Hi, we need a pool cleaner for a consumer pool brand that will have it made under contract and sell it as its own. It's the pressure-side kind: it drives itself around the floor on water from the owner's booster pump and picks up leaves. Plan on 60,000 a year. It sits in the middle of the market, so cost matters, but it has to last more than one season.

The pump gives 1.8 bar at the cleaner and up to 50 litres a minute, and the wall fitting can trim that. The brand's feed hose ends in soft hose, 15 mm bore and 20 mm outside. Nothing electric in the water. Expect 15 to 35 °C, up to 3 mg/l chlorine and a lot of sun. The wheels should turn at 30 rpm with 0.9 N m between them, so a wad of leaves doesn't stop them, and it should cover 14 to 20 m of floor a minute. It must pick up sand, leaves and grit up to 8 mm, and hold half a kilo of wet leaves. Dirt in corners that it can't drive into should at least get stirred up. It mustn't mark a vinyl liner, and it mustn't tip over when it gets stuck against a step.

Owners lift it out by hand, so keep it under 3 kg dry. With whatever collects the leaves and the hoses taken off, it has to go in a 450 x 250 x 350 mm carton. Emptying it must need no tools. Owners also want to trim by hand how it wanders and how hard it stirs. Tyres should be changeable at home.

The designer's answer:

Everything this cleaner does has to come out of one hose at 1.8 bar. Water leaves a nozzle at that pressure at about 18 m/s after a small loss, so I start by sharing out the 50 litres a minute. There are four jobs: turn the wheels, lift debris, push and steer the cleaner, and stir the corners.

The wheel size follows from the brief. At 30 rpm, 14 to 20 m a minute means tyres between 149 and 212 mm across. I take 175 mm, which gives 0.55 m x 30 = 16.5 m a minute.

**Three wheels and one drive shaft**

Four wheels would rock on a dished pool floor and leave one driven wheel in the air. Three always stand. Two go in tandem on the right, 186 mm apart, and one on the left, 57 mm ahead of the rear axle. The tyres span 361 mm by 225 mm, inside the carton.

The left wheel sits on a 6 mm stainless shaft that crosses the hull. The right wheels have to turn with it. One idler gear between the shaft and the front wheel, 129 mm away, would mean three gears of 64.5 mm, running in grit along the hull's side. I use two HTD 3M toothed belts, 6 mm wide, on equal 44-tooth pulleys. If one wheel takes all the torque, its belt pulls 0.9 N m / 21 mm = 43 N.

Each tandem wheel carries its pulley on a long hub, with the belts pulling between the centres of two bearings 33 mm apart. Its axle is headed from bright stainless bar and moulded into a block of glass-filled PBT. The block slides 3 mm each way to tension the belt. Fine serrations under it, 0.75 mm apart, keep it from creeping.

**Torque from a 3.2 mm jet**

A 3.2 mm nozzle passes 8.7 litres a minute and pushes with 0.145 kg/s x 18 m/s = 2.6 N. On buckets at 31.5 mm radius that is 0.082 N m, so I need a large reduction. In one stage with a 14-tooth pinion, 28 to 1 would take a wheel of some 390 teeth, which at module 1 is wider than the cleaner is long. Two stages of 14 to 74 give 27.9 to 1 with gears 75 mm across.

The train folds back on itself. The turbine runs free on the drive shaft on two bearings, a compound gear turns on a pin 44 mm away, and the last gear is pinned to the shaft. At a stall the wheels get 0.082 x 27.9 = 2.3 N m, or about 1.9 N m after losses. At 30 rpm the turbine turns at 838 rpm in a flooded housing, and I expect about half the stall torque there. That is my least certain figure.

At the stall the last mesh carries 1.9 N m / 37 mm = 51 N on 6 mm of tooth width, about 21 MPa at the root. Acetal yields at some 60 MPa, so it takes that at a stall, and it runs wet without grease, though chlorine ages it slowly.

The bearings are bought 626 size with acetal races and glass balls, because steel ones would rust. A jammed front wheel loads the shaft's right end with 90 N x 148/129 = 103 N, more than such a bearing is meant for. A slip clutch would cure that, but I leave it out for cost and treat belts and bearings as wearing parts. They must still outlast a season, so the belt maker has to confirm the 90 N. To outlast a season, the shaft runs there in a plain bush of the same size, moulded in acetal: 103 N on 6 x 6 mm is 2.9 MPa, little beside acetal's 60 MPa, and in a jam the shaft stands still. How the bush wears in grit is still open. A jammed rear wheel also puts 90 N x 31.5/33 = 86 N on its own inner bearing, to be checked against the maker's rating; if it is too much, that seat needs a bush as well. Belt preload adds to both loads and has still to be set.

**Water ways**

The hose pushes onto an angled barb under a nut. A feed pipe runs down behind the vacuum tube into a flat manifold round the intake. Pressure tries to lift the pipe out of its O-ring socket with 0.18 MPa on a 28.2 mm bore, or 112 N, so two gusseted feet screw it to the frame.

Three 2.6 mm jets blow up the vacuum tube and draw debris into a mesh bag. The tube is 57 mm wide at its throat. A 1.6 mm jet at the rear pushes the cleaner, and it sits in a ball that the owner can tilt 18 degrees each way. A soft tail hose with a 3.8 mm orifice whips across the floor and stirs the corners. A thumb screw throttles it, and loose wear rings hold the hose off the plaster. These five fixed jets, the turbine's included, total 26.0 mm², or 28 litres a minute at 18 m/s, and I estimate about 9 more for the tail.

Two soft inner tubes feed the rear outlets, on barbs under stainless ear clamps. There are no cables.

**Staying on its feet**

The hull floods and needs no seals. A hollow HDPE float sits high at the back, over a stainless ballast block of 30 x 42 x 30 mm, 0.30 kg, in the keel. I estimate 3.5 N of weight under water, acting 56 mm behind the line from the front wheel to the left one. That holds the cleaner down with 0.20 N m.

The thrust jet sits 149 mm up, and tipping sets its bore. At 2.2 mm it would push with 2 x 0.18 MPa x 3.8 mm² = 1.4 N. Aimed straight back, that would tip a stuck cleaner over that slanting line with 0.17 N m. Swung 18 degrees to the worse side, it would reach 0.20 N m and leave no margin. Aimed 18 degrees down, it would also lift the tail with 0.43 N, 153 mm behind the line, and the sum of 0.23 N m is more than the weight can hold. So the bore is 1.6 mm: at 2 x 0.18 MPa x 2.0 mm² = 0.72 N, that 0.23 N m becomes 0.12. The jet steers half as hard as the larger one would, which needs a test.

**Making it and putting it together**

At 60,000 a year nearly everything is injection moulded. ASA serves for the hull, frame, pipes and wheels because it stands sunlight. The top shell and rear cover are PC, since they take the knocks, and need a UV-stabilised grade. The tyres are white TPU. Moulding shapes the parts: the frame's bearing cradles open upward, so that it draws straight and the gear train drops in complete. The manifold is two halves welded together. The shaft is turned and cross-drilled, and the ballast is sawn from bar.

Assembly starts in the base with ballast, manifold and rear outlets. The drive is built on the bench: gear train into the frame, housing and cap closed, wheels passed through their slack belts and drawn tight. It then drops into the base on four posts. Vacuum tube, feed pipe, left wheel, shell and rear cover follow, then float, hoses and bag. One size of screw, 3.5 x 13, does every screwed joint except the ballast's.

For service, the hubcaps pry off to show the wheel clips, and the tyres stretch off the rims.

**Check against the brief**

- Supply: met by calculation, about 37 of 50 litres a minute. The 11 mm bore at the barb's tip costs up to about 0.2 bar, all that the 18 m/s allows for, so the losses have to be added up.
- Hose: met, the barb and nut suit 15 x 20 mm.
- Nothing electric: met.
- More than one season in heat, chlorine and sun: to be tested, first the belts, the acetal gears, the shaft's bush and the rear wheel's inner bearing.
- 30 rpm and 0.9 N m: to be tested, as half the stall torque leaves only 0.95 N m. If it falls short, the turbine's nozzle must grow. On open floor the tyres slip well before that torque, because so little weight rests on them.
- Floor speed: missed on open floor. At 30 rpm it would be 16.5 m a minute, but there the 30 rpm won't hold: the tyres take up some 3.5 N x 87.5 mm = 0.3 N m at most, so the wheels probably run past 20 m a minute. Trimmed at the wall fitting, they keep less than 0.9 N m at 30 rpm, and the suction jets weaken with them. Would the buyer accept that?
- Grit of 8 mm: it fits under the hull, which clears the floor by 11 mm. Pick-up is to be tested. Sand also needs a bag mesh fine enough to hold it, which isn't specified yet. Larger acorns get pushed along, and long twigs can catch on the three jet arms in the mouth.
- Half a kilo of leaves: 5 N on two catches. The bag's volume has to be worked out, and the filled bag is to be tested.
- Corners: to be tested with the tail.
- Liner marks: to be tested.
- Tipping when stuck: forward, it holds on paper at every aim of the jet, which tips with 0.12 N m when aimed fully down, against the weight's 0.20. Backward is to be tested, since the driven front wheel can climb the step and lift the nose. Before that, its lift about the line from the rear wheel to the left one has to be worked out against the weight and the float.
- Mass: met, 2.5 kg against 3.
- Carton: met, 384 x 225 x 302 mm with bag and hoses off, in 450 x 250 x 350.
- Emptying without tools: met. Two finger catches and a snap-on hose clip free the bag, and its rear edge pulls open.
- Trimming by hand: met for the stirring, with the thumb screw, which halves the tail's flow when screwed home. How well the ball nozzle steers with so small a jet is to be tested.
- Tyres at home: to be tested for the effort it takes.
- Cost: not costed.

**Too fast on open floor**

If the buyer wants both the floor speed and the full torque, the turbine needs something that holds it back when the wheels run light. That still has to be worked out, and the model that follows doesn't have it.

design.py (build123d, millimetres) builds the pieces and their assembly, and ends with product, the parts list, where each made piece names the folder of its shop programs. Its other words: bodies: what moves as one, the first standing still; joins: how the copies of a body hold; joints: a tree, each at 0 in the pose drawn; holds_by: the pair that keeps a setting, or hand, or load; flexible: thin and springy; couples: gears, screws, belts and cables; rolls: how it runs on the floor; order: each copy with the way it comes from, and how far; show: about six seconds of the product at work; comes_out: pulls right out; along: threaded on before the wire is fixed; tube: a soft hose that may be pinched shut; in_place: wound, tied or threaded where it sits; yearly: how many are made in a year; spec: the ratings, loads, sizes and flows of such a product; drives: what moves each axis; tools: tool points with their payload. Part 1 of 3:

FILE: design.py
"""Three-wheeled, belt-driven pressure-side pool cleaner.

Pieces are drawn and placed with x forward, y left and z up, from the floor under the vacuum tube. FACING turns the whole to face -y.
"""

import functools
import math

from build123d import *


# Wheels and axes
TYRE_R, TYRE_W, TYRE_LIP_R, TYRE_LIP, RIM_R = 87.5, 26, 76, 2.5, 84.7
TYRE_KEYS, KEY_W, KEY_H = 12, 4, 1  # ribs on the rim that drive the tyre
AXLE_Z = TYRE_R
FRONT_X, REAR_X, SHAFT_X = 93, -93, -36
RIGHT_FACE, LEFT_FACE = -105, 120  # outer faces of the tyres
WHEEL_WALL, CAP_R, CAP_T, POCKET_R, POCKET_Z = 2.2, 16.2, 1.8, 15.4, -11
CAP_Z, CAP_LEG = -1.2, 9
DISH = [(CAP_R + 2, CAP_Z), (25, -2.9), (45, -5), (73.8, -8.3)]  # the wheel's face: radius, depth
SWIRL = [(-50, -57.5, 2.6), (-32, -57.5, 3.6), (-12, -48, 5.4), (3, -32, 6.4), (17.5, -17.5, 6.8), (37, -9.5, 6.2), (55, -11.5, 4.2), (72, -24, 2.6)]  # a rib: x, y, width
SWIRL_H = 2
HUB_R, LEFT_WAIST = 11.8, -19
SHAFT_D, SHAFT_PLAY = 6, 0.03
CROSS_D, CROSS_L, CROSS_WALL, SLOT_WALL = 2.5, 20, 0.5, 2  # ISO 8752 pins drive the slotted hubs, with 12 MPa at a stall
BEARING_D, BEARING_W, BALL_CIRCLE, BALL_D = 19, 6, 6.25, 3.2  # size 626
CLIP_D, CLIP_T, GROOVE_D, GROOVE_W = 11, 0.7, 5, 0.8  # DIN 6799 size 5
END_PLAY, JOURNAL_R, END_CHAMFER = 0.4, SHAFT_D / 2 - 0.01, 0.5  # bright bar, h9

# Belts: HTD 3M
BELT_PITCH, BELT_W, BELT_BACK, BELT_LAND, PULLEY_TEETH = 3, 6, 0.8, 0.38, 44  # one belt pulls 43 N at the rated torque, 90 N at a stall
BELT_TOOTH = [(0.35, 1.15), (0.65, 0.94), (0.88, 0.55), (1.1, 0)]  # half a tooth: along, depth
PULLEY_R, REAR_TURN = PULLEY_TEETH * BELT_PITCH / (2 * math.pi), -3 * 360 / PULLEY_TEETH
FLANGE_R, FLANGE_T, DIVIDER_T, PULLEY_BORE_R, PULLEY_WEB, PULLEY_LEAD = 23.5, 1.5, 1.4, 17.5, 2.4, 1.2
LANE_Y, LANE_W = -63.5, BELT_W + 0.6  # the middle of the pulleys, and the room of one belt
PULLEY_W, LANE_OFFSET = 2 * LANE_W + DIVIDER_T, (LANE_W + DIVIDER_T) / 2
HUB_END = RIGHT_FACE - LANE_Y - PULLEY_W / 2 - PULLEY_LEAD
PULLEY_SEAT, SLEEVE_L, TRANSFER_HUB = HUB_END + PULLEY_LEAD + PULLEY_W + FLANGE_T, 7, 7

# Turbine and gears: a reverted train about the drive shaft
MODULE, PINION_TEETH, GEAR_TEETH, SHIFT, BACKLASH = 1, 14, 74, 0.3, 0.25
GEAR_CENTRES = MODULE * (PINION_TEETH + GEAR_TEETH) / 2
PIN_X, PIN_Y, PIN_L, PIN_SEAT = SHAFT_X + GEAR_CENTRES, 39, 40, 3.1
TURBINE_Y, TURBINE_R, VANE_H, VANES, JET_R = 41, 37.5, 12.5, 18, 31.5
GEAR_WEB, GEAR_W, DRIVE_GEAR_W, PINION_W = 2.2, 5, 6.5, 7.5
SPACER_L, TURBINE_FLOOR, WASHER_D, WASHER_T = 5, VANE_H - 0.5, 12, 0.5  # the turbine runs on two bearings, and a washer takes its end thrust
TURBINE_HUB = TURBINE_FLOOR - 2 * BEARING_W - SPACER_L
COMPOUND_Y, DRIVE_GEAR_Y = 57.5, 64
DRUM_R, DRUM_WALL = 42.5, 2
PULLEY_PIN_Y, GEAR_PIN_Y, WHEEL_PIN_Y = LANE_Y + (PULLEY_WEB + CROSS_D) / 2 + 0.05, DRIVE_GEAR_Y + DRIVE_GEAR_W - GEAR_WEB - CROSS_D / 2 - 0.05, 90  # the cross pins

# Body
SEAM_Z, FLOOR_Z = AXLE_Z, 11
SHELL_WALL, BASE_WALL = 2.5, 2.4
RIGHT_Y, LEFT_Y, NOSE_X, NOSE_SLANT, BACK_X = -76.5, 91.5, 107, 0.62, -137
PLAN = [(-128, RIGHT_Y, 12), (NOSE_X - NOSE_SLANT * RIGHT_Y, RIGHT_Y, 22), (NOSE_X - NOSE_SLANT * LEFT_Y, LEFT_Y, 14), (-113, LEFT_Y, 14), (BACK_X, 30, 40), (BACK_X, -30, 40)]  # x, y, corner radius
SHELL_DRAFT, BASE_DRAFT, BASE_EDGE = 2, 6, 9
LAP_H, LAP_IN, LAP_OUT = 3, 1.3, 1.15  # the base's tongue and the shell's rebate
GATE_X = 10
HOOD_PEAK, HOOD_TOP, HOOD_BACK, HOOD_FULL = (-82, -62, -43), (154, 156, 165), (148, 148, 108), (2.4, 4.2, 3)  # at the right side, the middle and the left side
HOOD_LIP_Z, SHOULDER_Y, SHOULDER_DROP, HOOD_EDGE, CREST_FOOT = 94, -54, 17, 4, 2.5
CREST = [(-162, 29.7, 0), (-120, 32.4, 4), (-76, 35.8, 16), (-40, 41.3, 18.5), (0, 43, 15.5), (24, 37.8, 12), (44, 27.3, 9.5), (60, 13.7, 7.5)]  # x, half width at CREST_Z, flare below
CREST_Z, CREST_NOSE, CREST_DRAFT, FLARE_Z, FLARE_RUN = 200, 72.5, 1.6, 152, 14
DECK_X, DECK_Z, DECK_R, DECK_EDGE = -66, 91, 148, 3  # the deck is part of a sphere
TAIL_X, TAIL_Z, SCOOP_X, SCOOP_Z, SCOOP_R, SCOOP_LOW, SCOOP_HIGH = -155, 169, -84, 176.5, 40, 6, 83
SLOT_HALF, SLOT_END, COVER_GAP = 22, -64, 0.25
PLATE_HALF, PLATE_Z = 30.5, 133
TOWER_HALF, TOWER_TOP, TOWER_WALL, KEEL_Z, KEEL_X = 28.6, 163, 3, 66, -112  # the rear tower and its keel
THRUST_Z, SWEEP_Z, COVER_SCREW_Y, SWEEP_SCREW_Z = 149, 110, 17, 123
POSTS, POST_D = [(52, -38), (-62, -36), (62, 22), (-95, 42)], 12.6
DRAINS, DRAIN_L, DRAIN_W = [(-48, 66), (-10, 66), (28, -55), (72, -55), (-74, -16.5)], 26, 5  # empty the hull as it is lifted out
# Under water the cleaner weighs 3.5 N. The ballast lies under the float, and puts that weight 56 mm behind the line from the front wheel to the left one:
# 0.20 N m, without the suction's help, against the 0.12 N m with which the thrust jet (0.72 N), aimed fully down, tips a chocked cleaner.
BALLAST_AT, BALLAST_SIZE, BALLAST_HOLE, BALLAST_SCREW_L = (-132.5, 0, 62), (30, 42, 30), 4, 38

# Frame
DECK_LOW, DECK_T, RAIL_TOP, BAY_TOP = 68, 2.4, 81, 101
FRAME_RIGHT, BAY_IN, BAY_OUT, BAY_BACK = -49.4, 35.6, 82.4, -80.4
FRAME_PLAN = [(-116, FRAME_RIGHT), (120, FRAME_RIGHT), (120, -36), (61, 59), (44, 59), (44, 70), (-100, 70), (-116, 36)]
BAY_PLAN = [(BAY_BACK, BAY_IN), (51, BAY_IN), (51, 64), (36, BAY_OUT), (BAY_BACK, BAY_OUT)]
RIGHT_BEARING_Y, LEFT_BEARING_Y, CRADLE_WALL, FRAME_WALL, BAY_WALL = -51.5, 77.5, 2.1, 2.4, 2.7
BEARING_CRADLES = [(SHAFT_X, BEARING_D, y, y + BEARING_W) for y in (RIGHT_BEARING_Y, LEFT_BEARING_Y)]  # x, diameter, from y, to y
PIN_CRADLES = [(PIN_X, SHAFT_D, y, y + PIN_SEAT) for y in (PIN_Y, PIN_Y + PIN_L - PIN_SEAT)]
HOUSING_SCREWS, CAP_SCREWS = [(-88, 59), (58.6, 44)], [(SHAFT_X + k * 20, RIGHT_BEARING_Y + BEARING_W / 2) for k in (-1, 1)]
KEEPER_SCREW = (PIN_X + 12, 77.5)  # holds the upper housing down where the gear pin and the left bearing push it up
BLOCK_Y, BLOCK_SCREW_X, BLOCK_SCREW_Y, BLOCK_T = RIGHT_FACE - HUB_END + END_PLAY, 13, -41, 3
BLOCK_HALF, BLOCK_FRONT, BLOCK_TRAVEL, GUIDE_H = 21, 4.5, 3, 1.5  # a block slides so far each way, on a guide between the frame's rim and its bosses
GRIP_PITCH, GRIP_H, GRIP_W, GRIP_ROWS = 0.75, 0.35, 2, (FRAME_RIGHT + 1.2, -33.6)  # serrations lock a block square against its belt's pull
AXLE_TIP_Y, AXLE_L = RIGHT_FACE + 8, 70

# Water ways
TUBE_R, TUBE_TOP, THROAT_Z, THROAT_R, MOUTH_R = 31.75, 282, 150, 28.7, 30
TONGUE_HALF, TONGUE_TOP, TONGUE_END, HOOK_Z, HOOK_HALF = 13, 240, 195, 200.6, 7
SLIT = 2.6
NOTCH_W, NOTCH_Z, WINDOW_W, WINDOW_Z = 15, 264, 13, (245, 257)
TONGUE_SUNK, BUTTON_D, BUTTON_SUNK = 0.5, 7, 0.5
TUBE_EARS, EAR_T = [(-27, -29.5), (-27, 29.5)], 5
LUG_X, LUG_Z, LUG_T, LUG_HOLE = -37.2, (165, 200), 2.6, 4.5
PIPE_X, PIPE_R, KNEE_Z, KNEE_TILT, SOCKET_R, SOCKET_L, SOCKET_SEAM = -55, 12.25, 228, 14, 15.5, 34, 22
PIPE_FOOT_Y, PIPE_FOOT_W, PIPE_FOOT_T, GUSSET_H, GUSSET_T = 21, 12.4, 3.6, 20, 1.8  # two feet hold the feed pipe down against 112 N of water
PIPE_FEET = [(PIPE_X, k * PIPE_FOOT_Y) for k in (-1, 1)]
KNEE_R, KNEE_L = 13, 4.6  # the spigot that the hose barb is welded on
SPIGOT_R, SEAL_Z, SEAL_R = 13.95, 39, 12.5
STEM_Z, STEM_R, STEM_END = 217, 6.3, -145
SOCKET_FLOOR = STEM_END - 0.8  # in the float, clear of the stem's gate
FLOAT_X, FLOAT_L, FLOAT_R, FLOAT_WALL = -145, 58, 34, 3
BEAD_X, BEAD_H = -92.2, 0.3  # holds the float on its stem
TRAY_Z, LID_Z, LID_T, RING_R, MANIFOLD_WALL, FEED_TOP = 16.5, 28, 2.4, 46, 2.2, 48
LID_TOP, WELD_Z = LID_Z + LID_T, TRAY_Z + MANIFOLD_WALL
RIDGE_H, RIDGE_W, TROUGH, SHEAR_FIT, SHEAR_L = 0.5, 0.65, 0.2, 0.12, 2  # a weld's ridge or shear step is drawn as moulded, into the piece that it melts into
JET_CIRCLE, JET_D, JET_H, NOZZLE_D, NOZZLE_TOP = 22, 2.6, 14, 3.2, 61
NOZZLE_AT = (SHAFT_X - JET_R, TURBINE_Y + VANE_H / 2)
THRUST_TAP, SWEEP_TAP, ARM_W, SPIGOT_L, INNER_BEND = -82, -98, 17, 16, 33
MANIFOLD_SCREWS = [(40, 34), (0, -52.5), (-91, 15)]
BALL_R, BALL_X, SEAT_D = 7, -149.3, 12.4
THRUST_D = 1.6  # the thrust jet's bore
THROTTLE_X = -165
LEADER_D, LEADER_BORE, SWEEP_D, SWEEP_BORE, INNER_D, INNER_BORE = 20, 15, 14, 9, 11, 8
CLAMP_W, CLAMP_T, CLAMP_BORE, CLAMP_AT = 7, 0.6, 10.7, 5.5  # stepless ear clamps, behind the barbs of the inner tubes
NUT_R, NUT_L, BARB_FOOT, BARB_TIP = 15.5, 18, 53, 74
NUT_BORE_R, NUT_PITCH, NUT_THREAD, NUT_TURNS = LEADER_D / 2 + 0.15, 3, 0.5, 5  # its thread bites into the hose
TIE_R, TIE_L, STRAP_W = 13.5, 14, 8
COLLAR_R, COLLAR_L, RING_SPACE, WEAR_R, WEAR_W, WEAR_BORE = 11, 34, 20, 17, 12, 7.3
SCRUBBER_R, SCRUBBER_L, SCRUBBER_BORE = 25, 69, 13
TIP_L, ORIFICE_D, GUARD_DEPTH, TIP_SHANK_R, TIP_RING_R, TIP_RING_W = 36, 3.8, 3, 4.9, 7.2, 1.6  # the orifice tip, inside the scrubber
KNEE, FLOAT_AT = Pos(PIPE_X, 0, KNEE_Z) * Rot(0, -KNEE_TILT, 0), Pos(FLOAT_X, 0, STEM_Z) * Rot(0, 90, 0)
LEADER_WAY = [(KNEE * Pos(0, 0, BARB_FOOT)).position, (KNEE * Pos(0, 0, 95)).position, (-61, -66, 391), (-146, -55, 437)]
LEADER_BENDS = [43, 82]
SWEEP_WAY = [(-171, 0, SWEEP_Z), (-232, 0, SWEEP_Z), (-252, 106, 17), (-163, 114, 17), (-181, -150, 17), (-316, -154, 17), (-443, 86, 17), (-497, 40, 17), (-556, -72, 26.4)]
SWEEP_BENDS = [34, 34, 34, 37, 46, 32, 55]
WEAR_RINGS = [(1, 68), (3, 78), (3, 178), (4, 71), (5, 88), (5, 195), (7, 49.5), (7, 89.5)]  # the leg of the hose, and how far along it

# Bag
CONNECTOR_R, CONNECTOR_TOP, NECK_R, NECK_Z, CLOTH = 32, 311, 30, 290, 0.7
BAG_TURN = 8
BAG_EDGE = [(35, 314), (43, 349), (49, 387), (50, 435), (41, 486), (26, 532), (4, 572), (-22, 599), (-54, 617), (-91, 625), (-139, 629), (-194, 630)]  # front and top
BAG_BACK = [(-194, 630), (-189, 590), (-187, 512), (-187, 430), (-194, 374)]
BAG_HEM = [(-194, 374), (-103, 356), (-70, 346), (-31, 331)]
BAG_BULGE, BINDING_W, CLOSURE_W, CLOSURE_LAP, HEM_W = 19, 8, 14, 5, 8
BAG_DIVIDER, BAG_DIVIDER_W, BAG_DIVIDER_T = ((-33, 342), (-62, 452)), 10, 0.6  # this seam parts the inlet from the pocket that keeps the debris
BAG_POUCH = [(26, 316), (36, 352), (42, 388), (43, 434), (34, 484), (19, 529), (-2, 567), (-26, 592), (-56, 610), (-92, 618), (-175, 622), (-173, 512), (-175, 378), (-101, 363), (-67, 353), (-25, 337), (-24, 316)]  # what the water fills
BAG_FOLDS = [  # from, to, share of the bulge, half width
    ((-56, 474), (-24, 556), 0.25, 8),
    ((-46, 464), (-2, 520), -0.25, 9),
    ((-14, 362), (24, 462), 0.25, 8),
    ((-95, 606), (-160, 515), 0.3, 9),
    ((-72, 448), (-110, 415), 0.2, 9),
    ((-66, 590), (-76, 540), -0.18, 9),
    ((-118, 540), (-128, 440), -0.15, 12),
]

# Screws: 3.5 mm pan heads that cut their own thread
SCREW_D, SCREW_L, PILOT_D, CLEAR_D, BOSS_D = 3.5, 13, 2.52, 3.9, 7.4
PIN_DRAFT, LAND = 0.55, 5.5  # of core pins; a bore that fits is straight for so far each side of its waist

ON_RIGHT, ON_LEFT = Rot(90, 0, 0), Rot(0, 0, 180) * Rot(90, 0, 0)  # a wheel's z points outward
ALONG_Y, REARWARD, FACING = Rot(-90, 0, 0), Rot(0, -90, 0), Rot(0, 0, -90)


def lean(height, degrees):
    return height * math.tan(math.radians(degrees))


def spun(points, at=Location()):
    """A body of revolution about z from (radius, z) corners."""
    return Solid.revolve(Face(Wire.make_polygon([(r, 0, z) for r, z in points])), 360, Axis.Z).moved(at)


def peg(x, y, d, root, tip, draft=1.0):
    """An upright boss or core pin, d across at its tip and thicker toward its root."""
    return spun([(0, root), (d / 2 + lean(abs(tip - root), draft), root), (d / 2, tip), (0, tip)], Pos(x, y))


def slab(x0, x1, y0, y1, z0, z1):
    return Solid.make_box(x1 - x0, y1 - y0, z1 - z0, Plane((x0, y0, z0)))


def outline(corners, inset, z):
    """A polygon, counter-clockwise, drawn in by inset; a corner's third number is its radius."""
    points, sharp = [Vector(c[0], c[1], z) for c in corners], []
    for a, b, c in zip(points[-1:] + points, points, points[1:] + points):
        u, v = (b - a).normalized(), (c - b).normalized()
        sharp.append((b + Vector(0, 0, 1).cross(u + v) * (inset / (1 + u.dot(v))), u, v))
    if len(corners[0]) == 2:
        return Wire.make_polygon([p for p, _, _ in sharp])
    arcs = []
    for (p, u, v), corner in zip(sharp, corners):
        reach = (corner[2] - inset) * math.tan(math.acos(u.dot(v)) / 2)
        arcs.append(Edge.make_tangent_arc(p - u * reach, u, p + v * reach))
    return Wire([e for a, b in zip(arcs, arcs[1:] + arcs) for e in (a, Edge.make_line(a @ 1, b @ 0))])


def prism(corners, z0, z1, draft, inset=0.0):
    """A polygon that stands at z0 and narrows toward z1 by draft; a negative draft widens it."""
    return Solid.make_loft([outline(corners, inset, z0), outline(corners, inset + lean(abs(z1 - z0), draft), z1)], ruled=True)


def strip(a, b, width):
    """The corners of a band from a to b."""
    n = Vector(a[1] - b[1], b[0] - a[0]).normalized() * (width / 2)
    return [(p[0] + k * n.X, p[1] + k * n.Y) for p, k in ((a, -1), (b, -1), (b, 1), (a, 1))]


def rib(a, b, root, tip, thick=1.5):
    return prism(strip(a, b, thick), tip, root, -0.75)


def across(points, y0, y1):
    """An outline of (x, z) corners, extruded along y."""
    return Solid.extrude(Face(Wire.make_polygon([(x, y0, z) for x, z in points])), (0, y1 - y0, 0))


def bore_x(x0, x1, y, z, d):
    return Solid.make_cylinder(d / 2, x1 - x0, Plane((x0, y, z), z_dir=(1, 0, 0)))


def bore_y(x, y0, y1, z, d):
    return Solid.make_cylinder(d / 2, y1 - y0, Plane((x, y0, z), z_dir=(0, 1, 0)))


def around(shape, count, start=0.0):
    return [shape.rotate(Axis.Z, start + k * 360 / count) for k in range(count)]


def pilot(x, y, mouth, end):
    """A cored hole for a screw."""
    return peg(x, y, PILOT_D, mouth, end, PIN_DRAFT)


def bearing_seat(floor, mouth):
    """The (radius, z) corners of a seat: a straight land that grips, a drafted lead and a chamfer."""
    way, r = math.copysign(1, mouth - floor), BEARING_D / 2 - 0.04
    return [(r, floor), (r, floor + way * 2.9), (r + 0.06, mouth - way * 0.4), (r + 0.45, mouth)]


def shaft_bore(z0, waist, z1):
    """The hole for the drive shaft; it opens out for draft beyond the land, and has a lead-in at z0."""
    r = lambda z: SHAFT_D / 2 + SHAFT_PLAY + lean(max(abs(z - waist) - LAND, 0), PIN_DRAFT)
    side = [(r(z), z) for z in (z0 + 0.4, waist - LAND, waist + LAND, z1) if z0 < z <= z1]
    return spun([(0, z0), (r(z0) + 0.4, z0), *side, (0, z1)])


def pin_boss(root, tip):
    """The walls round a cross pin's slot, which lies along y."""
    half = CROSS_L / 2 + 0.3 + SLOT_WALL
    return prism([(*p, 2) for p in strip((0, -half), (0, half), CROSS_D + 0.2 + 2 * SLOT_WALL)], tip, root, -0.6)


def pin_slot(floor, mouth):
    """The slot for a cross pin, open downward, with a lead-in."""
    corners, flare = strip((0, -CROSS_L / 2 - 0.3), (0, CROSS_L / 2 + 0.3), CROSS_D + 0.1), lean(floor - mouth, 0.6)
    return Solid.make_loft([outline(corners, -out, z) for out, z in ((0, floor), (flare, mouth + 0.5), (flare + 0.4, mouth), (flare + 0.5, mouth - 5))], ruled=True)


def locator(x, y, radius, angle, root, tip):
    """A fin with a lead-in, which sets a piece that reaches out from (x, y) to that radius."""
    way = math.copysign(1, tip - root)
    side = [(0.1, root), (0.1 + lean(abs(tip - root), 0.6), tip - way * 1.5), (1.4, tip), (3.2, tip), (4, root)]
    return (across(side, -2, 2) & rib((-1, 0), (5, 0), root, tip)).moved(Pos(x, y) * Rot(0, 0, angle) * Pos(radius, 0))


# Shell, rear cover and base


def hood_row(y, inset):
    """The hood's profile from back to front at y, inset square to its surface."""

    def point(y, s):
        t = (y - RIGHT_Y) / (LEFT_Y - RIGHT_Y)
        peak, top, back, full = (r * (1 - t) * (1 - 2 * t) + m * 4 * t * (1 - t) + l * t * (2 * t - 1) for r, m, l in (HOOD_PEAK, HOOD_TOP, HOOD_BACK, HOOD_FULL))
        drop = SHOULDER_DROP * (max(SHOULDER_Y - y, 0) / (SHOULDER_Y - RIGHT_Y)) ** 2.4
        if s < 0:
            return Vector(peak + s * (peak + 150), y, top - drop - (top - back) * s * s)
        return Vector(peak + s * (NOSE_X - NOSE_SLANT * y - peak), y, HOOD_LIP_Z + (top - drop - HOOD_LIP_Z) * (1 - s**full))

    row = []
    for s in (-1, -0.66, -0.33, 0, 0.2, 0.4, 0.56, 0.7, 0.82, 0.92, 1, 1.07, 1.14):
        along = (point(y, s + 0.01) - point(y, s - 0.01)).normalized()
        out = Vector(-along.Z, 0, along.X)
        row.append(point(y, s) - out * (inset * math.hypot(1, (point(y + 0.5, s) - point(y - 0.5, s)).dot(out))))
    curve = Edge.make_spline(row, parameters=[0, 0.9, 1.8, 2.7, 4, 5.3, 6.4, 7.4, 8.3, 9.1, 9.8, 10.5, 11.2])
    foot = [row[-1], Vector(row[-1].X, y, 20), Vector(row[0].X, y, 20), row[0]]
    return Wire([curve, *(Edge.make_line(a, b) for a, b in zip(foot, foot[1:]))])


def crest_ring(z, inset):
    """The crest's plan at the height z: a boat's outline, which flares out toward the hood."""

    def side(z):
        points = [Vector(x, -half - lean(CREST_Z - z, CREST_DRAFT) - flare / (1 + math.exp((z - FLARE_Z) / FLARE_RUN)), z) for x, half, flare in CREST]
        nose = CREST_NOSE + lean(CREST_Z - z, 3)
        return [*points, Vector(nose - 2.5, 0.2 * points[-1].Y - 2.5, z), Vector(nose, 0, z)]

    right, below, above = side(z), side(z - 1), side(z + 1)
    ways = [(b - a).normalized() for a, b in zip(right[:1] + right, right[1:])] + [Vector(0, 1, 0)]
    for i, way in enumerate(ways):
        inward, rise = Vector(-way.Y, way.X, 0), above[i] - below[i]
        right[i] += inward * (inset * math.hypot(1, rise.dot(inward) / rise.Z))
    points = right + [Vector(p.X, -p.Y, p.Z) for p in right[-2::-1]]
    steps = [-247, -205, -160, -123, -83, -58, -35, -14, -5.5]
    return Wire([Edge.make_spline(points, parameters=[*steps, 0, *(-s for s in steps[::-1])]), Edge.make_line(points[-1], points[0])])


def scoop(inset, y):
    """The hollow sweep under the float, as an outline at y that takes in all above and behind it."""
    corners = [(SCOOP_X - 100, SCOOP_Z - lean(100, SCOOP_LOW), 4), (SCOOP_X, SCOOP_Z, SCOOP_R), (SCOOP_X + lean(90, 90 - SCOOP_HIGH), SCOOP_Z + 90, 4), (SCOOP_X - 100, SCOOP_Z + 90, 4)]
    return outline(corners, -inset, 0).moved(Pos(0, y, 0) * Rot(90, 0, 0))


def deck(inset):
    return Solid.make_sphere(DECK_R - inset).moved(Pos(DECK_X, 0, DECK_Z) * Rot(90, 0, 0) * Rot(0, 0, -90))


@functools.cache
def crest(inset):
    with BuildPart() as body:
        add(Solid.make_loft([crest_ring(z, inset) for z in range(80, 246, 15)]))
        add(deck(inset), mode=Mode.INTERSECT)
        add(Solid.extrude(Face(scoop(inset, -80)), (0, 160, 0)), mode=Mode.SUBTRACT)
        if not inset:
            flank = body.faces().filter_by(GeomType.BSPLINE).sort_by(SortBy.AREA)[-1]
            fillet([e for e in flank.edges() if e.bounding_box().min.Z > SEAM_Z + 10], DECK_EDGE)
    return body.part


@functools.cache
def shell_body(inset):
    """The shell as a solid, or with an inset the room in it, which runs on past the seam and the tail."""
    rows = 23
    with BuildPart() as body:
        add(Solid.make_loft([hood_row(RIGHT_Y - 1.5 + (LEFT_Y - RIGHT_Y + 4) * k / (rows - 1), inset) for k in range(rows)]))
        add(prism(PLAN, SEAM_Z - 4, SEAM_Z + 85, SHELL_DRAFT, inset - lean(4, SHELL_DRAFT)), mode=Mode.INTERSECT)
        if not inset:
            fillet(body.faces().sort_by(SortBy.AREA)[-1].edges(), HOOD_EDGE)
        add(crest(inset))
        if not inset:
            fillet([e for e in body.edges(Select.NEW) if e.bounding_box().max.Z > HOOD_LIP_Z], CREST_FOOT)
    return body.part


def notch(x, radius, way, y0, y1):
    """The gap for a hub in the shell's rim (way 1) or the base's (way -1)."""
    a = math.radians(8)
    left, right = (Vector(x + k * radius * math.cos(a), y0, SEAM_Z + way * radius * math.sin(a)) for k in (-1, 1))
    feet = [p + Vector(k * 12 * math.sin(a), 0, -way * 12 * math.cos(a)) for p, k in ((right, 1), (left, -1))]
    rim = [Edge.make_three_point_arc(left, (x, y0, SEAM_Z + way * radius), right), *(Edge.make_line(p, q) for p, q in zip([right, *feet], [*feet, left]))]
    return Solid.extrude(Face(Wire(rim)), (0, y1 - y0, 0))


def hub_notches(way, reach=3):
    radius = 15.5 if way > 0 else FLANGE_R + 1.5  # the pulleys pass through the base's wall
    hubs = (FRONT_X, REAR_X) if way > 0 else (FRONT_X, REAR_X, SHAFT_X)  # belts are changed through the third
    return [*(notch(x, radius, way, RIGHT_Y - reach, RIGHT_Y + 12) for x in hubs), notch(SHAFT_X, 14, way, LEFT_Y - 10, LEFT_Y + reach)]


def gate_pad(way):
    """A flat for the gate on the rim of the shell (way 1) or the base (way -1), behind the left wheel."""
    return slab(GATE_X - 8, GATE_X + 8, LEFT_Y - 0.8, LEFT_Y + 0.2, *sorted((SEAM_Z, SEAM_Z + way * 2.8)))


def cover_seat(gap):
    """The slot in the shell for the rear cover; its bevelled sides let the cover hold the shell down."""
    sections = []
    for y, depth in ((-SLOT_HALF - 1, -2), (-SLOT_HALF + 3, 6), (SLOT_HALF - 3, 6), (SLOT_HALF + 1, -2)):
        r, y = math.sqrt((DECK_R - depth) ** 2 - SLOT_HALF**2), y - math.copysign(gap, y)
        way, low = Vector(1, 0, math.tan(math.radians(SCOOP_HIGH))).normalized(), Vector(1, 0, math.tan(math.radians(SCOOP_LOW))).normalized()
        corner = Vector(SCOOP_X, y, SCOOP_Z) + (way + low).cross(Vector(0, -1, 0)) * (depth / (1 + way.dot(low)))
        reach, to_deck = (SCOOP_R + depth) * math.tan(math.radians(SCOOP_HIGH - SCOOP_LOW) / 2), corner - Vector(DECK_X, y, DECK_Z)
        top = corner + way * (math.sqrt(to_deck.dot(way) ** 2 - to_deck.dot(to_deck) + r * r) - to_deck.dot(way))
        end = Vector(DECK_X + 8, y, DECK_Z + math.sqrt(r * r - 64))
        points = [end, Vector(end.X, y, 260), Vector(-175, y, 260), corner - low * ((corner.X + 175) / low.X), corner - low * reach]
        sections.append(Wire([*(Edge.make_line(a, b) for a, b in zip(points, points[1:])), Edge.make_tangent_arc(points[-1], low, corner + way * reach), Edge.make_line(corner + way * reach, top), Edge.make_line(top, end)]))
    return Solid.make_loft(sections, ruled=True) & slab(-180, SLOT_END - gap, -40, 40, 150, 255)


def pipe_hole():
    return peg(PIPE_X - 1.5, 0, 2 * SOCKET_R + 3, 250, 222)


def tube_hole():
    return peg(0, 0, 2 * TUBE_R + 0.7, 245, 190, 0.75)


@functools.cache
def shell_skin():
    """The shell before it is hollowed, with its openings sunk in from above."""
    with BuildPart() as skin:
        add(shell_body(0))
        add(across([(TAIL_X, SEAM_Z), (200, SEAM_Z), (200, 250), (TAIL_X + lean(250 - SEAM_Z, 0.55), 250)], -100, 100), mode=Mode.INTERSECT)
        add(gate_pad(1))
        add([tube_hole(), pipe_hole()], mode=Mode.SUBTRACT)
        add(prism(strip((TUBE_R - 4, 0), (TUBE_R + 4, 0), 2 * HOOK_HALF + 2), HOOK_Z - 0.2, HOOK_Z + 12, -3), mode=Mode.SUBTRACT)  # a flat for the tube's latch
        add(cover_seat(0), mode=Mode.SUBTRACT)
    return skin.part


def shell_rebate():
    return prism(PLAN, SEAM_Z - 1, SEAM_Z + LAP_H + 0.3, SHELL_DRAFT, LAP_OUT - 0.05)


@functools.cache
def make_top_shell():
    with BuildPart() as shell:
        add(shell_skin())
        add(shell_body(SHELL_WALL), mode=Mode.SUBTRACT)
        add(shell_rebate(), mode=Mode.SUBTRACT)
        add(hub_notches(1), mode=Mode.SUBTRACT)
    return shell.part


@functools.cache
def make_rear_cover():
    with BuildPart() as cover:
        add(crest(0))
        add(cover_seat(COVER_GAP), mode=Mode.INTERSECT)
        add(crest(SHELL_WALL), mode=Mode.SUBTRACT)
        add([pipe_hole(), slab(-180, TAIL_X - 1, -40, 40, 100, 200)], mode=Mode.SUBTRACT)
        with BuildSketch(Plane.YZ.offset(TAIL_X - SHELL_WALL)) as plate:
            with Locations((0, PLATE_Z)):
                Rectangle(2 * PLATE_HALF, TAIL_Z - 0.3 - PLATE_Z, align=(Align.CENTER, Align.MIN))
            fillet(plate.vertices(), 3)
        extrude(amount=SHELL_WALL)
        with BuildSketch(Plane.YZ.offset(TAIL_X + 1)):
            with Locations((0, THRUST_Z)):
                Circle(9.5)
            with Locations((COVER_SCREW_Y, THRUST_Z), (-COVER_SCREW_Y, THRUST_Z)):
                Circle(CLEAR_D / 2)
        extrude(amount=-5, mode=Mode.SUBTRACT)
        add(bore_x(-95, -65, 0, STEM_Z, 2 * STEM_R + 2), mode=Mode.SUBTRACT)
    return cover.part


def under(point, normal, inset):
    """A sloping face of the base's underside, moved in by inset."""
    inward = Vector(normal).normalized()
    return Plane(Vector(point) + inward * inset, z_dir=inward)


@functools.cache
def base_body(inset):
    """The base as a solid, or with an inset the room in it, which runs on past the seam."""
    with BuildPart() as hull:
        add(prism(PLAN, SEAM_Z + 5, FLOOR_Z + inset, BASE_DRAFT, inset - lean(5, BASE_DRAFT)))
        split(bisect_by=under((69, 0, FLOOR_Z), (-1, -NOSE_SLANT, 0.95), inset))
        split(bisect_by=under((-24, -68, FLOOR_Z), (0.52, 0.85, 0.96), inset))
        split(bisect_by=under((-86, 0, FLOOR_Z), (1, 0, 0.77), inset))
        fillet([e for e in hull.edges() if e.bounding_box().max.Z < SEAM_Z], BASE_EDGE - inset)
        wall = inset * TOWER_WALL / BASE_WALL
        with BuildPart() as keel:
            add(prism([(TAIL_X - 9, -TOWER_HALF), (-50, -TOWER_HALF), (-50, TOWER_HALF), (TAIL_X - 9, TOWER_HALF)], SEAM_Z, FLOOR_Z + inset, 2, wall))
            split(bisect_by=under((KEEL_X, 0, FLOOR_Z), (KEEL_Z - FLOOR_Z, 0, KEEL_X - TAIL_X), inset))
            fillet([e for e in keel.edges() if e.bounding_box().max.Z < SEAM_Z - 1 and e.bounding_box().min.X < KEEL_X + 10], 6 - inset)
            split(bisect_by=tower_inside(wall) if inset else Plane.YZ.offset(TAIL_X))
    return hull.part


def tower_inside(wall=TOWER_WALL):
    """The inner face of the tower's rear wall, which leans for draft."""
    return Plane((TAIL_X + wall, 0, SEAM_Z), z_dir=(1, 0, 0.01))


def tower(inset):
    """The channel that rises from the keel, or with an inset the room in it, which is open forward."""
    with BuildPart() as body:
        add(prism([(TAIL_X - 9, -TOWER_HALF), (BACK_X + 1.5 + 3 * inset, -TOWER_HALF), (BACK_X + 1.5 + 3 * inset, TOWER_HALF), (TAIL_X - 9, TOWER_HALF)], SEAM_Z, TOWER_TOP + inset, -0.55 if inset else 0.55, inset))
        split(bisect_by=tower_inside(inset) if inset else Plane.YZ.offset(TAIL_X))
    return body.part


def post_recess(x, y):
    return peg(x, y, 8.6, FLOOR_Z - 2, DECK_LOW - BASE_WALL, 0.75)


def intake(wall):
    return spun([(0, FLOOR_Z - 1), (MOUTH_R + 4.5 + wall, FLOOR_Z - 1), (MOUTH_R + 0.6 + wall, FLOOR_Z + 3), (MOUTH_R + wall, TRAY_Z), (0, TRAY_Z)])


@functools.cache
def make_base():
    x, y, z = BALLAST_AT
    with BuildPart() as base:
        add(base_body(0))
        split(bisect_by=Plane.XY.offset(SEAM_Z), keep=Keep.BOTTOM)
        add(prism(PLAN, SEAM_Z, SEAM_Z + LAP_H, SHELL_DRAFT, LAP_IN))
        add([tower(0), gate_pad(-1)])
        add([base_body(BASE_WALL), tower(TOWER_WALL)], mode=Mode.SUBTRACT)
        inside = [*(peg(*p, POST_D, FLOOR_Z, DECK_LOW, 0.75) for p in POSTS), *(peg(*p, BOSS_D, FLOOR_Z, LID_Z) for p in MANIFOLD_SCREWS), intake(BASE_WALL), peg(x, y, BOSS_D, FLOOR_Z, z)]
        for dy in (-14, 14):  # the ballast's cradle
            inside.append(rib((x - 20, y + dy), (x + BALLAST_SIZE[0] / 2 + 2.5, y + dy), FLOOR_Z, z + 5, 1.2) - prism(strip((x, y - 30), (x, y + 30), BALLAST_SIZE[0] + 0.4), z, z + 6, -1))
        inside += [rib(POSTS[1], (PIPE_X + 2, 16), FLOOR_Z, TRAY_Z), rib(MANIFOLD_SCREWS[2], (MANIFOLD_SCREWS[2][0], -9), FLOOR_Z, TRAY_Z)]  # bear the water's thrust on the manifold
        inside += [*(locator(0, 0, RING_R - 0.2, angle, FLOOR_Z, WELD_Z + 2) for angle in (0, 115, 235)), *(locator(THRUST_TAP, 0, ARM_W / 2 - 0.2, angle, FLOOR_Z, WELD_Z + 2) for angle in (90, 270))]  # set the manifold
        add([part & base_body(BASE_WALL / 2) for part in inside])
        add([intake(0), *(post_recess(*p) for p in POSTS), *hub_notches(-1)], mode=Mode.SUBTRACT)
        add([peg(*p, CLEAR_D, DECK_LOW - 4, DECK_LOW + 1, 0) for p in POSTS], mode=Mode.SUBTRACT)
        add([*(pilot(*p, LID_Z + 1, LID_Z - 12) for p in MANIFOLD_SCREWS), pilot(x, y, z + 1, z - 20)], mode=Mode.SUBTRACT)
        with BuildSketch(Plane.XY.offset(FLOOR_Z - 1)):
            with Locations(DRAINS):
                SlotOverall(DRAIN_L, DRAIN_W)
        extrude(amount=BASE_WALL + 2, mode=Mode.SUBTRACT)
        with BuildSketch(Plane.YZ.offset(TAIL_X - 1)):
            with Locations((0, THRUST_Z)):
                Circle(SEAT_D / 2)
            with Locations((COVER_SCREW_Y, THRUST_Z), (-COVER_SCREW_Y, THRUST_Z), (0, SWEEP_SCREW_Z)):
                Circle(CLEAR_D / 2)
            with Locations((0, SWEEP_Z)):
                Circle(6.2)
                Rectangle(9, 12, align=(Align.CENTER, Align.MAX))  # lets the throttle's boss through
        extrude(amount=6, mode=Mode.SUBTRACT)
    return base.part


def make_ballast():
    with BuildPart() as block:
        Box(*BALLAST_SIZE, align=(Align.CENTER, Align.CENTER, Align.MIN))
        Hole(BALLAST_HOLE / 2)
    return block.part


# Wheels


def tyre_keys(play):
    key = prism(strip((RIM_R - 1.2, 0), (RIM_R + KEY_H + play, 0), KEY_W + 2 * play), TYRE_LIP - TYRE_W, -TYRE_LIP, 0.55)
    return around(key, TYRE_KEYS, 180 / TYRE_KEYS)


@functools.cache
def make_tyre():
    with BuildPart() as tyre:
        with BuildSketch(Plane.XZ) as section:
            with Locations((TYRE_LIP_R, 0)):
                Rectangle(TYRE_R - TYRE_LIP_R, TYRE_W, align=(Align.MIN, Align.MAX))
            fillet(section.vertices().group_by(Axis.X)[-1], 2.5)
            chamfer(section.vertices().group_by(Axis.X)[0], 0.5)
            with Locations((RIM_R, -TYRE_LIP)):
                Rectangle(12, TYRE_W - 2 * TYRE_LIP, align=(Align.MAX, Align.MAX), mode=Mode.SUBTRACT)
        revolve(axis=Axis.Z)
        add(tyre_keys(0.05), mode=Mode.SUBTRACT)
    return tyre.part


def dish_depth(radius):
    (r0, z0), (r1, z1) = next(((a, b) for a, b in zip(DISH, DISH[1:]) if radius <= b[0]), DISH[-2:])
    return z0 + (z1 - z0) * (radius - r0) / (r1 - r0)


def swirl_rib():
    sections = []
    for k, (x, y, width) in enumerate(SWIRL):
        a, b = SWIRL[max(k - 1, 0)], SWIRL[min(k + 1, len(SWIRL) - 1)]
        side, foot = Vector(a[1] - b[1], b[0] - a[0]).normalized(), Vector(x, y, dish_depth(math.hypot(x, y)))
        sections.append(Wire.make_polygon([foot + side * u + Vector(0, 0, h) for u, h in ((-width / 2 - 0.5, -1.2), (width / 2 + 0.5, -1.2), (width / 2 - 0.7, SWIRL_H), (-width / 2 + 0.7, SWIRL_H))]))
    return Solid.make_loft(sections) & peg(0, 0, 2 * DISH[-1][0] + 3, -20, 0, 0)


def cap_windows():
    """Two windows in the floor of the hubcap's pocket."""
    window = Solid.revolve(Face(Wire.make_polygon([(r, 0, z) for r, z in ((HUB_R + 0.9, POCKET_Z + 1), (POCKET_R + 1, POCKET_Z + 1), (POCKET_R + 1, POCKET_Z - 4), (HUB_R + 0.9, POCKET_Z - 4))])), 56, Axis.Z)
    return around(window & peg(0, 0, 2 * POCKET_R, POCKET_Z + 1, POCKET_Z - 4, 0), 2, -28)


@functools.cache
def wheel_disc():
    """What both kinds of wheel share: rim, dished face, swirl ribs and the hubcap's pocket."""
    edge, back = DISH[-1], POCKET_Z - WHEEL_WALL
    inner = [(edge[0] + 2, edge[1] - WHEEL_WALL - 0.2), *((r, z - WHEEL_WALL) for r, z in DISH[-2:0:-1]), (POCKET_R + 2.4, CAP_Z - 3.2)]
    with BuildPart() as disc:
        with BuildSketch(Plane.XZ):
            with BuildLine():
                Polyline(DISH[0], (CAP_R + 0.7, CAP_Z), (CAP_R + 0.6, CAP_Z - CAP_T), (POCKET_R + 0.15, CAP_Z - CAP_T), (POCKET_R, POCKET_Z + 1), (POCKET_R, POCKET_Z), (0, POCKET_Z), (0, back), (POCKET_R + 2.2, back), inner[-1])
                Spline(*inner)
                Polyline(inner[0], (edge[0] + 3.4, -TYRE_LIP - WHEEL_WALL), (RIM_R - 2.3, -TYRE_LIP - WHEEL_WALL), (RIM_R - 1.9, TYRE_LIP - TYRE_W), (RIM_R + 0.2, TYRE_LIP - TYRE_W), (RIM_R, -TYRE_LIP), (edge[0] + 1.4, -TYRE_LIP), edge)
                Spline(*DISH)
            make_face()
        revolve(axis=Axis.Z)
        add([*around(swirl_rib(), 3), *tyre_keys(0)])
        add(cap_windows(), mode=Mode.SUBTRACT)
    return disc.part


def pulley_key(play, end):
    return prism(strip((HUB_R - 1, 0), (HUB_R + 0.6 + play, 0), 2.8 + 2 * play), PULLEY_SEAT + 0.5, end, 0.6)


@functools.cache
def make_tandem_wheel():
    top, seat = POCKET_Z - 1, BEARING_D / 2
    with BuildPart() as wheel:
        add(wheel_disc())
        step = [(HUB_R + SHEAR_FIT + 0.02, PULLEY_SEAT), (HUB_R + SHEAR_FIT, PULLEY_SEAT - SHEAR_L), (HUB_R - 0.05, PULLEY_SEAT - SHEAR_L - 0.2)]  # the pulley's shear weld
        add(spun([(0, top), (HUB_R + 0.9, top), (HUB_R + 0.7, PULLEY_SEAT), *step, (HUB_R - 0.2, HUB_END + 0.4), (HUB_R - 0.55, HUB_END), (0, HUB_END)]))
        add(around(across([(HUB_R, top), (POCKET_R + 1.8, top), (HUB_R, -27)], -1, 1) & rib((5, 0), (25, 0), top, -28, 1.4), 4, 45))  # gussets
        add(pulley_key(0, PULLEY_SEAT - SLEEVE_L))
        add(spun([(0, POCKET_Z), *bearing_seat(POCKET_Z - BEARING_W, POCKET_Z)[::-1], (seat - 1.1, POCKET_Z - BEARING_W), (seat - 0.85, HUB_END + BEARING_W), *bearing_seat(HUB_END + BEARING_W, HUB_END), (0, HUB_END)]), mode=Mode.SUBTRACT)
    return wheel.part


@functools.cache
def make_single_wheel():
    top, end = POCKET_Z - 1, LEFT_BEARING_Y + BEARING_W + END_PLAY - LEFT_FACE
    mouth, floor = end + 3, WHEEL_PIN_Y + CROSS_D / 2 + 0.6 - LEFT_FACE
    with BuildPart() as wheel:
        add(wheel_disc())
        add([spun([(0, top), (6, top), (5.7, end + 1.5), (4.7, end), (0, end)]), pin_boss(top, mouth)])
        add(around(across([(4, top), (HUB_R + 0.5, top), (4, mouth)], -1.2, 1.2) & rib((2, 0), (25, 0), top, end, 1.4), 2))  # gussets
        add([shaft_bore(end, LEFT_WAIST, top + 2), pin_slot(floor, mouth)], mode=Mode.SUBTRACT)
        add(around(prism(strip((0, 5.9), (0, CROSS_L / 2 + 0.3), CROSS_D + 0.1), floor, POCKET_Z - WHEEL_WALL, 0.6), 2), mode=Mode.SUBTRACT)  # cores out the pin's boss
    return wheel.part


@functools.cache
def make_hubcap():
    hook, r = POCKET_Z - WHEEL_WALL - 0.1, POCKET_R - 0.15
    leg = [(r - 1.6, CAP_Z - 1), (r - 0.1, CAP_Z - 1), (r - 0.1, hook + 0.15), (r + 0.6, hook - 0.25), (r + 0.6, hook - 0.5), (r - 0.4, hook - 2.4), (r - 1.4, hook - 2.4)]  # the barb's back slopes, so that the cap pries off
    with BuildPart() as cap:
        with BuildSketch(Plane.XY.offset(CAP_Z - CAP_T)):
            Circle(CAP_R)
        extrude(amount=CAP_T + 0.3)
        fillet(cap.edges().sort_by(Axis.Z)[-1], 0.8)
        add(around(Solid.revolve(Face(Wire.make_polygon([(x, 0, z) for x, z in leg])), 60, Axis.Z).rotate(Axis.Z, -30) & rib((8, 0), (20, 0), CAP_Z, hook - 3, CAP_LEG), 2))
    return cap.part


# Belt drive


def pulley_outline(z, inset=0.0):
    """Round-bottomed grooves for the 3 mm belt; one of them lies at the top."""
    edges, r, half = [], PULLEY_R - BELT_LAND - inset, 1.12 + inset
    spot = lambda k, along, depth: Vector(0, r - depth, z).rotate(Axis.Z, math.degrees((k * BELT_PITCH + along) / PULLEY_R))
    for k in range(PULLEY_TEETH):
        edges += [Edge.make_three_point_arc(spot(k, -half, 0), spot(k, 0, 1.25), spot(k, half, 0)), Edge.make_line(spot(k, half, 0), spot(k + 1, -half, 0))]
    return Wire(edges)


def pulley_teeth(root, tip, lead=0.0):
    """A toothed drum with draft; over the length lead, its end is chamfered to below the belt's teeth."""
    drum = Solid.make_loft([pulley_outline(root, -0.03), pulley_outline(tip, lean(abs(tip - root), 0.6) - 0.03)], ruled=True)
    r, way = PULLEY_R - BELT_LAND, math.copysign(1, tip - root)
    return drum - spun([(r - 1.2, tip), (r + 1.2, tip), (r + 1.2, tip - way * 2 * lead)]) if lead else drum


def pulley_pocket(hub_r, floor, mouth):
    draft = lean(abs(mouth - floor), 1)
    return spun([(hub_r, mouth), (PULLEY_BORE_R, mouth), (PULLEY_BORE_R - draft, floor), (hub_r + draft, floor)])


@functools.cache
def make_wheel_pulley():  # a piece of its own, welded on the hub
    top, sleeve_end = PULLEY_SEAT - FLANGE_T, PULLEY_SEAT - SLEEVE_L
    with BuildPart() as pulley:
        with BuildSketch(Plane.XY.offset(top)):
            Circle(FLANGE_R)
        extrude(amount=FLANGE_T)
        add(pulley_teeth(top, HUB_END, PULLEY_LEAD))
        add([pulley_pocket(HUB_R + 2.2, PULLEY_SEAT - PULLEY_WEB, HUB_END), peg(0, 0, 2 * HUB_R + 7, HUB_END, sleeve_end)], mode=Mode.SUBTRACT)  # the welding horn bears on the sleeve's end
        add([spun([(0, PULLEY_SEAT), (HUB_R + 0.3, PULLEY_SEAT), (HUB_R + 0.02, PULLEY_SEAT - 0.3), (HUB_R - 0.05, sleeve_end), (0, sleeve_end)]), pulley_key(0.05, sleeve_end)], mode=Mode.SUBTRACT)
    return pulley.part


@functools.cache
def make_transfer_pulley():
    """Two lanes, with the belt divider moulded between them."""
    inner, outer, web = -PULLEY_W / 2, PULLEY_W / 2 + PULLEY_LEAD, PULLEY_WEB / 2
    with BuildPart() as pulley:
        Cylinder(FLANGE_R, DIVIDER_T)
        add([pulley_teeth(DIVIDER_T / 2, outer, PULLEY_LEAD), pulley_teeth(-DIVIDER_T / 2, inner)])
        add([pulley_pocket(5.4, web, outer), pulley_pocket(5.4, -web, inner), peg(0, 0, 14, outer, TRANSFER_HUB)], mode=Mode.SUBTRACT)
        add([pin_boss(0, inner), *around(rib((4.5, 0), (PULLEY_BORE_R + 0.5, 0), 0, TRANSFER_HUB - 1), 4)])
        add([shaft_bore(inner, -DIVIDER_T / 2, outer), pin_slot(-web, inner)], mode=Mode.SUBTRACT)
    return pulley.part


def make_pulley_flange():
    """The short belt's inner guide, shut in between the transfer pulley and the bearing."""
    top, nose = -PULLEY_W / 2, LANE_Y - RIGHT_BEARING_Y + END_PLAY
    with BuildPart() as flange:
        with BuildSketch(Plane.XY.offset(top)):
            Circle(FLANGE_R)
        extrude(amount=-FLANGE_T)
        add(peg(0, 0, 9.4, top, nose, 3))
        add(spun([(0, top), (SHAFT_D / 2 + 0.1, top), (SHAFT_D / 2 + 0.15, nose + 0.3), (SHAFT_D / 2 + 0.45, nose), (0, nose)]), mode=Mode.SUBTRACT)
    return flange.part


def make_belt(centres):
    """An endless toothed belt round two equal pulleys, the first on the z axis."""
    arc = math.pi * PULLEY_R

    def spot(s, out):
        s, r = s % (2 * centres + 2 * arc), PULLEY_R + out
        if s < centres:
            return s, r
        if s < centres + arc:
            return centres + r * math.sin((s - centres) / PULLEY_R), r * math.cos((s - centres) / PULLEY_R)
        if s < 2 * centres + arc:
            return 2 * centres + arc - s, -r
        return -r * math.sin((s - 2 * centres - arc) / PULLEY_R), -r * math.cos((s - 2 * centres - arc) / PULLEY_R)

    tooth = [(-u, d) for u, d in BELT_TOOTH[::-1]] + BELT_TOOTH
    inside = [(*spot(k * BELT_PITCH + u, -BELT_LAND - d), 0) for k in range(2 * centres // BELT_PITCH + PULLEY_TEETH) for u, d in tooth]
    with BuildPart() as belt:
        with BuildSketch():
            with Locations((centres / 2, 0)):
                SlotCenterToCenter(centres, 2 * (PULLEY_R + BELT_BACK))
            add(Face(Wire.make_polygon(inside[::-1])), mode=Mode.SUBTRACT)
        extrude(amount=BELT_W / 2, both=True)
    return belt.part


AXLE_GROOVE = RIGHT_FACE - POCKET_Z - AXLE_TIP_Y - GROOVE_W  # from the tip
AXLE_PROFILE = [(0, 0), (JOURNAL_R - 0.5, 0), (JOURNAL_R, 0.5), (JOURNAL_R, AXLE_L - 2.6), (3.3, AXLE_L - 2.3), (3.9, AXLE_L - 2.3), (4.2, AXLE_L - 2), (4.2, AXLE_L - 0.4), (3.8, AXLE_L), (0, AXLE_L)]  # the head anchors it in its block


def make_axle():
    with BuildPart() as axle:
        add(spun(AXLE_PROFILE))
        add(spun([(GROOVE_D / 2, AXLE_GROOVE), (4, AXLE_GROOVE), (4, AXLE_GROOVE + GROOVE_W), (GROOVE_D / 2, AXLE_GROOVE + GROOVE_W)]), mode=Mode.SUBTRACT)
    return axle.part


AXLE_IN_BLOCK = Pos(0, AXLE_TIP_Y - BLOCK_Y, 0) * ALONG_Y


def grip_teeth(x, y, z, count, play=0.0):
    """A row of serrations that stands on z, or with play their grooves."""
    root, tip, half = 0.27 + play / 2, 0.08 + play / 2, GRIP_W / 2 + 4 * play
    corners = [(-root, -0.2), (root, -0.2), (root, 0), (tip, GRIP_H + play), (-tip, GRIP_H + play), (-root, 0)]
    return [across([(x + (k - (count - 1) / 2) * GRIP_PITCH + u, z + h) for u, h in corners], y - half, y + half) for k in range(count)]

@functools.cache
def make_axle_block():
    low, screw_y, front, back = RAIL_TOP - AXLE_Z, BLOCK_SCREW_Y - BLOCK_Y, BLOCK_FRONT, 30
    guide = FRAME_RIGHT + FRAME_WALL - BLOCK_Y, screw_y - BOSS_D / 2 - 0.1
    with BuildPart() as block:
        add(prism([(-BLOCK_HALF, front, 2), (BLOCK_HALF, front, 2), (BLOCK_HALF, 23.5, 3), (8, back, 2), (-8, back, 2), (-BLOCK_HALF, 23.5, 3)], low, low + BLOCK_T, 2))
        with BuildSketch(Plane.XZ.offset(-front)):
            Circle(6)
            Polygon((-6.3, low + 1), (6.3, low + 1), (6, 0), (-6, 0), align=None)
        extrude(amount=front - back)
        add(bore_y(0, 0, 6, 0, 9.6))
        with BuildSketch(Plane.XY.offset(low)):
            with Locations((BLOCK_SCREW_X, screw_y), (-BLOCK_SCREW_X, screw_y)):
                SlotCenterToCenter(2 * BLOCK_TRAVEL, CLEAR_D)  # slides to tension the belt
        extrude(amount=BLOCK_T, mode=Mode.SUBTRACT)
        add([groove for y in GRIP_ROWS for groove in grip_teeth(0, y - BLOCK_Y, low, 33, 0.04)], mode=Mode.SUBTRACT)
        add(prism([(x, y) for x, y in zip((-16, 16, 16, -16), (guide[0], guide[0], guide[1], guide[1]))], low, low - GUIDE_H, 8))
        add(make_axle().moved(AXLE_IN_BLOCK), mode=Mode.SUBTRACT)
    return block.part


SHAFT_Y = LANE_Y - TRANSFER_HUB - 2.5  # its right end
SHAFT_L = LEFT_FACE - 8 - SHAFT_Y
SHAFT_GROOVES = [y - SHAFT_Y for y in (LANE_Y - TRANSFER_HUB - GROOVE_W, TURBINE_Y + TURBINE_HUB - GROOVE_W, LEFT_FACE + POCKET_Z)]
SHAFT_HOLES = [y - SHAFT_Y for y in (PULLEY_PIN_Y, GEAR_PIN_Y, WHEEL_PIN_Y)]


def make_drive_shaft():
    with BuildPart() as shaft:
        Cylinder(JOURNAL_R, SHAFT_L, align=(Align.CENTER, Align.CENTER, Align.MIN))
        chamfer(shaft.edges().filter_by(GeomType.CIRCLE), END_CHAMFER)
        add([spun([(GROOVE_D / 2, z), (4, z), (4, z + GROOVE_W), (GROOVE_D / 2, z + GROOVE_W)]) for z in SHAFT_GROOVES], mode=Mode.SUBTRACT)
        add([bore_y(0, -SHAFT_D, SHAFT_D, z, CROSS_D) for z in SHAFT_HOLES], mode=Mode.SUBTRACT)
    return shaft.part


# Turbine and gears


def gear_face(teeth, shift, z):
    """Involute teeth of 20 degrees; one of them points along +x."""
    pitch, pressure = MODULE * teeth / 2, math.radians(20)
    base, tip, root = pitch * math.cos(pressure), pitch + MODULE * (1 + shift), pitch - MODULE * (1.25 - shift)
    involute = lambda a: math.tan(a) - a
    half = lambda r: (math.pi / 2 + 2 * shift * math.tan(pressure) - BACKLASH / 2 / MODULE) / teeth + involute(pressure) - involute(math.acos(min(base / r, 1)))
    radii, edges = (root, (max(root, base) + tip) / 2 - 0.15, tip), []
    spot = lambda k, r, side: Vector(r, 0, z).rotate(Axis.Z, 360 * k / teeth + side * math.degrees(half(r)))
    for k in range(teeth):
        edges += [Edge.make_three_point_arc(*(spot(k, r, -1) for r in radii)), Edge.make_line(spot(k, tip, -1), spot(k, tip, 1))]
        edges += [Edge.make_three_point_arc(*(spot(k, r, 1) for r in radii[::-1])), Edge.make_line(spot(k, root, 1), spot(k + 1, root, -1))]
    return Face(Wire(edges))


@functools.cache
def make_turbine():
    top, seat = VANE_H + GEAR_WEB, BEARING_D / 2 - 0.04
    with BuildPart() as turbine:
        with BuildSketch(Plane.XY.offset(VANE_H)):
            Circle(TURBINE_R)
        extrude(amount=GEAR_WEB)
        with BuildSketch(Plane.XY.offset(VANE_H)):
            with BuildLine():  # a bucket, hollow toward the jet
                ThreePointArc((25, -2), (JET_R, 1), (TURBINE_R - 0.8, -2))
                ThreePointArc((TURBINE_R - 0.8, -0.2), (JET_R, 2.9), (25, -0.2))
                Line((25, -2), (25, -0.2))
                Line((TURBINE_R - 0.8, -2), (TURBINE_R - 0.8, -0.2))
            make_face()
        vane = extrude(amount=-VANE_H, taper=1, mode=Mode.PRIVATE)
        add(around(vane, VANES))
        add(peg(0, 0, 2 * HUB_R, VANE_H, TURBINE_HUB))
        extrude(gear_face(PINION_TEETH, SHIFT, top), PINION_W, dir=(0, 0, 1))
        seats = [(seat + 0.7, TURBINE_HUB), (seat + 0.3, TURBINE_HUB + 0.4), (seat + 0.12, TURBINE_FLOOR), (seat - 1.2, TURBINE_FLOOR), (seat - 1.3, VANE_H)]
        add(spun([(0, TURBINE_HUB), *seats, (3.3, VANE_H), (3.4, top + PINION_W), (0, top + PINION_W)]), mode=Mode.SUBTRACT)
        lands = [(seat + out, z - depth) for out, z in ((-0.06, TURBINE_FLOOR), (0.015, TURBINE_HUB + BEARING_W)) for depth in (0, 2.9)]
        grip = spun([*lands, (seat + 0.06, TURBINE_HUB + 1), (seat + 0.6, TURBINE_HUB + 0.4), (seat + 0.6, TURBINE_FLOOR)])
        add(around(grip & rib((seat - 1, 0), (seat + 1, 0), TURBINE_FLOOR, TURBINE_HUB, 1.2), 6))  # crush ribs grip both bearings in the drafted bore
    return turbine.part


def make_bearing_spacer():
    """Lies between the outer rings of the turbine's bearings."""
    r = BEARING_D / 2 - 0.12
    with BuildPart() as ring:
        with BuildSketch(Plane.XZ):
            Polygon((r - 1.6, 0), (r, 0), (r - 0.06, SPACER_L), (r - 1.54, SPACER_L), align=None)
        revolve(axis=Axis.Z)
        split(bisect_by=Plane((r - 0.5, 0, 0), z_dir=(-1, 0, -0.01)))  # a flat keeps the gate's scar off the turbine's bore
    return ring.part


def gear_wheel(width):
    """A toothed rim on a web that lies at its upper face."""
    with BuildPart() as wheel:
        extrude(gear_face(GEAR_TEETH, -SHIFT, 0), width, dir=(0, 0, 1))
        add(peg(0, 0, MODULE * GEAR_TEETH - 8.5, -1, width - GEAR_WEB, 3), mode=Mode.SUBTRACT)
    return wheel.part


@functools.cache
def make_compound_gear():
    low, high = PIN_CRADLES[0][3] + CRADLE_WALL + 0.2 - COMPOUND_Y, PIN_CRADLES[1][2] - CRADLE_WALL - 0.2 - COMPOUND_Y
    with BuildPart() as gear:
        add(gear_wheel(GEAR_W))
        extrude(gear_face(PINION_TEETH, SHIFT, GEAR_W).rotate(Axis.Z, 180 / PINION_TEETH - 180 / GEAR_TEETH), PINION_W, dir=(0, 0, 1))
        add([peg(0, 0, 9.8, GEAR_W - 1, low), peg(0, 0, 9.8, GEAR_W, high)])
        add(spun([(0, low), (3.6, low), (3.27, low + 0.4), (3.12, GEAR_W - 1.4), (3.12, GEAR_W + 1.4), (3.22, high), (0, high)]), mode=Mode.SUBTRACT)
    return gear.part


@functools.cache
def make_drive_gear():
    width, end = DRIVE_GEAR_W, LEFT_BEARING_Y - END_PLAY - DRIVE_GEAR_Y
    with BuildPart() as gear:
        add(gear_wheel(width))
        add([peg(0, 0, 11, width - 1, 0), pin_boss(width - 1, 0), spun([(0, width), (5.7, width), (5.5, end - 1.5), (4.9, end), (0, end)])])
        add(around(rib((4.5, 0), (33.5, 0), width - 1, 1.5, 1.4), 8))
        add([shaft_bore(0, width, end + 1), pin_slot(width - GEAR_WEB, 0)], mode=Mode.SUBTRACT)
    return gear.part


def drums(wall):
    """The housing's two drums, round the turbine and round the compound gear."""
    r = DRUM_R - wall
    return [spun([(0, y0 + wall), (r, y0 + wall + lean(r, 3)), (r, y1 - wall - lean(r, 3)), (0, y1 - wall)], Pos(x, 0, AXLE_Z) * ALONG_Y) for x, y0, y1 in ((SHAFT_X, BAY_IN + 0.3, BAY_OUT - 0.3), (PIN_X, 44, 68.5))]


def keeper(x, y, d, thick):
    """A tongue that enters a cradle of the frame, and holds a bearing or the gear pin down in it."""
    r = d / 2
    return prism(strip((x - r, y), (x + r, y), thick), BAY_TOP, AXLE_Z + math.sqrt(r * r - (r - 1.6) ** 2), 1.5) - bore_y(x, y - thick, y + thick, AXLE_Z, d)
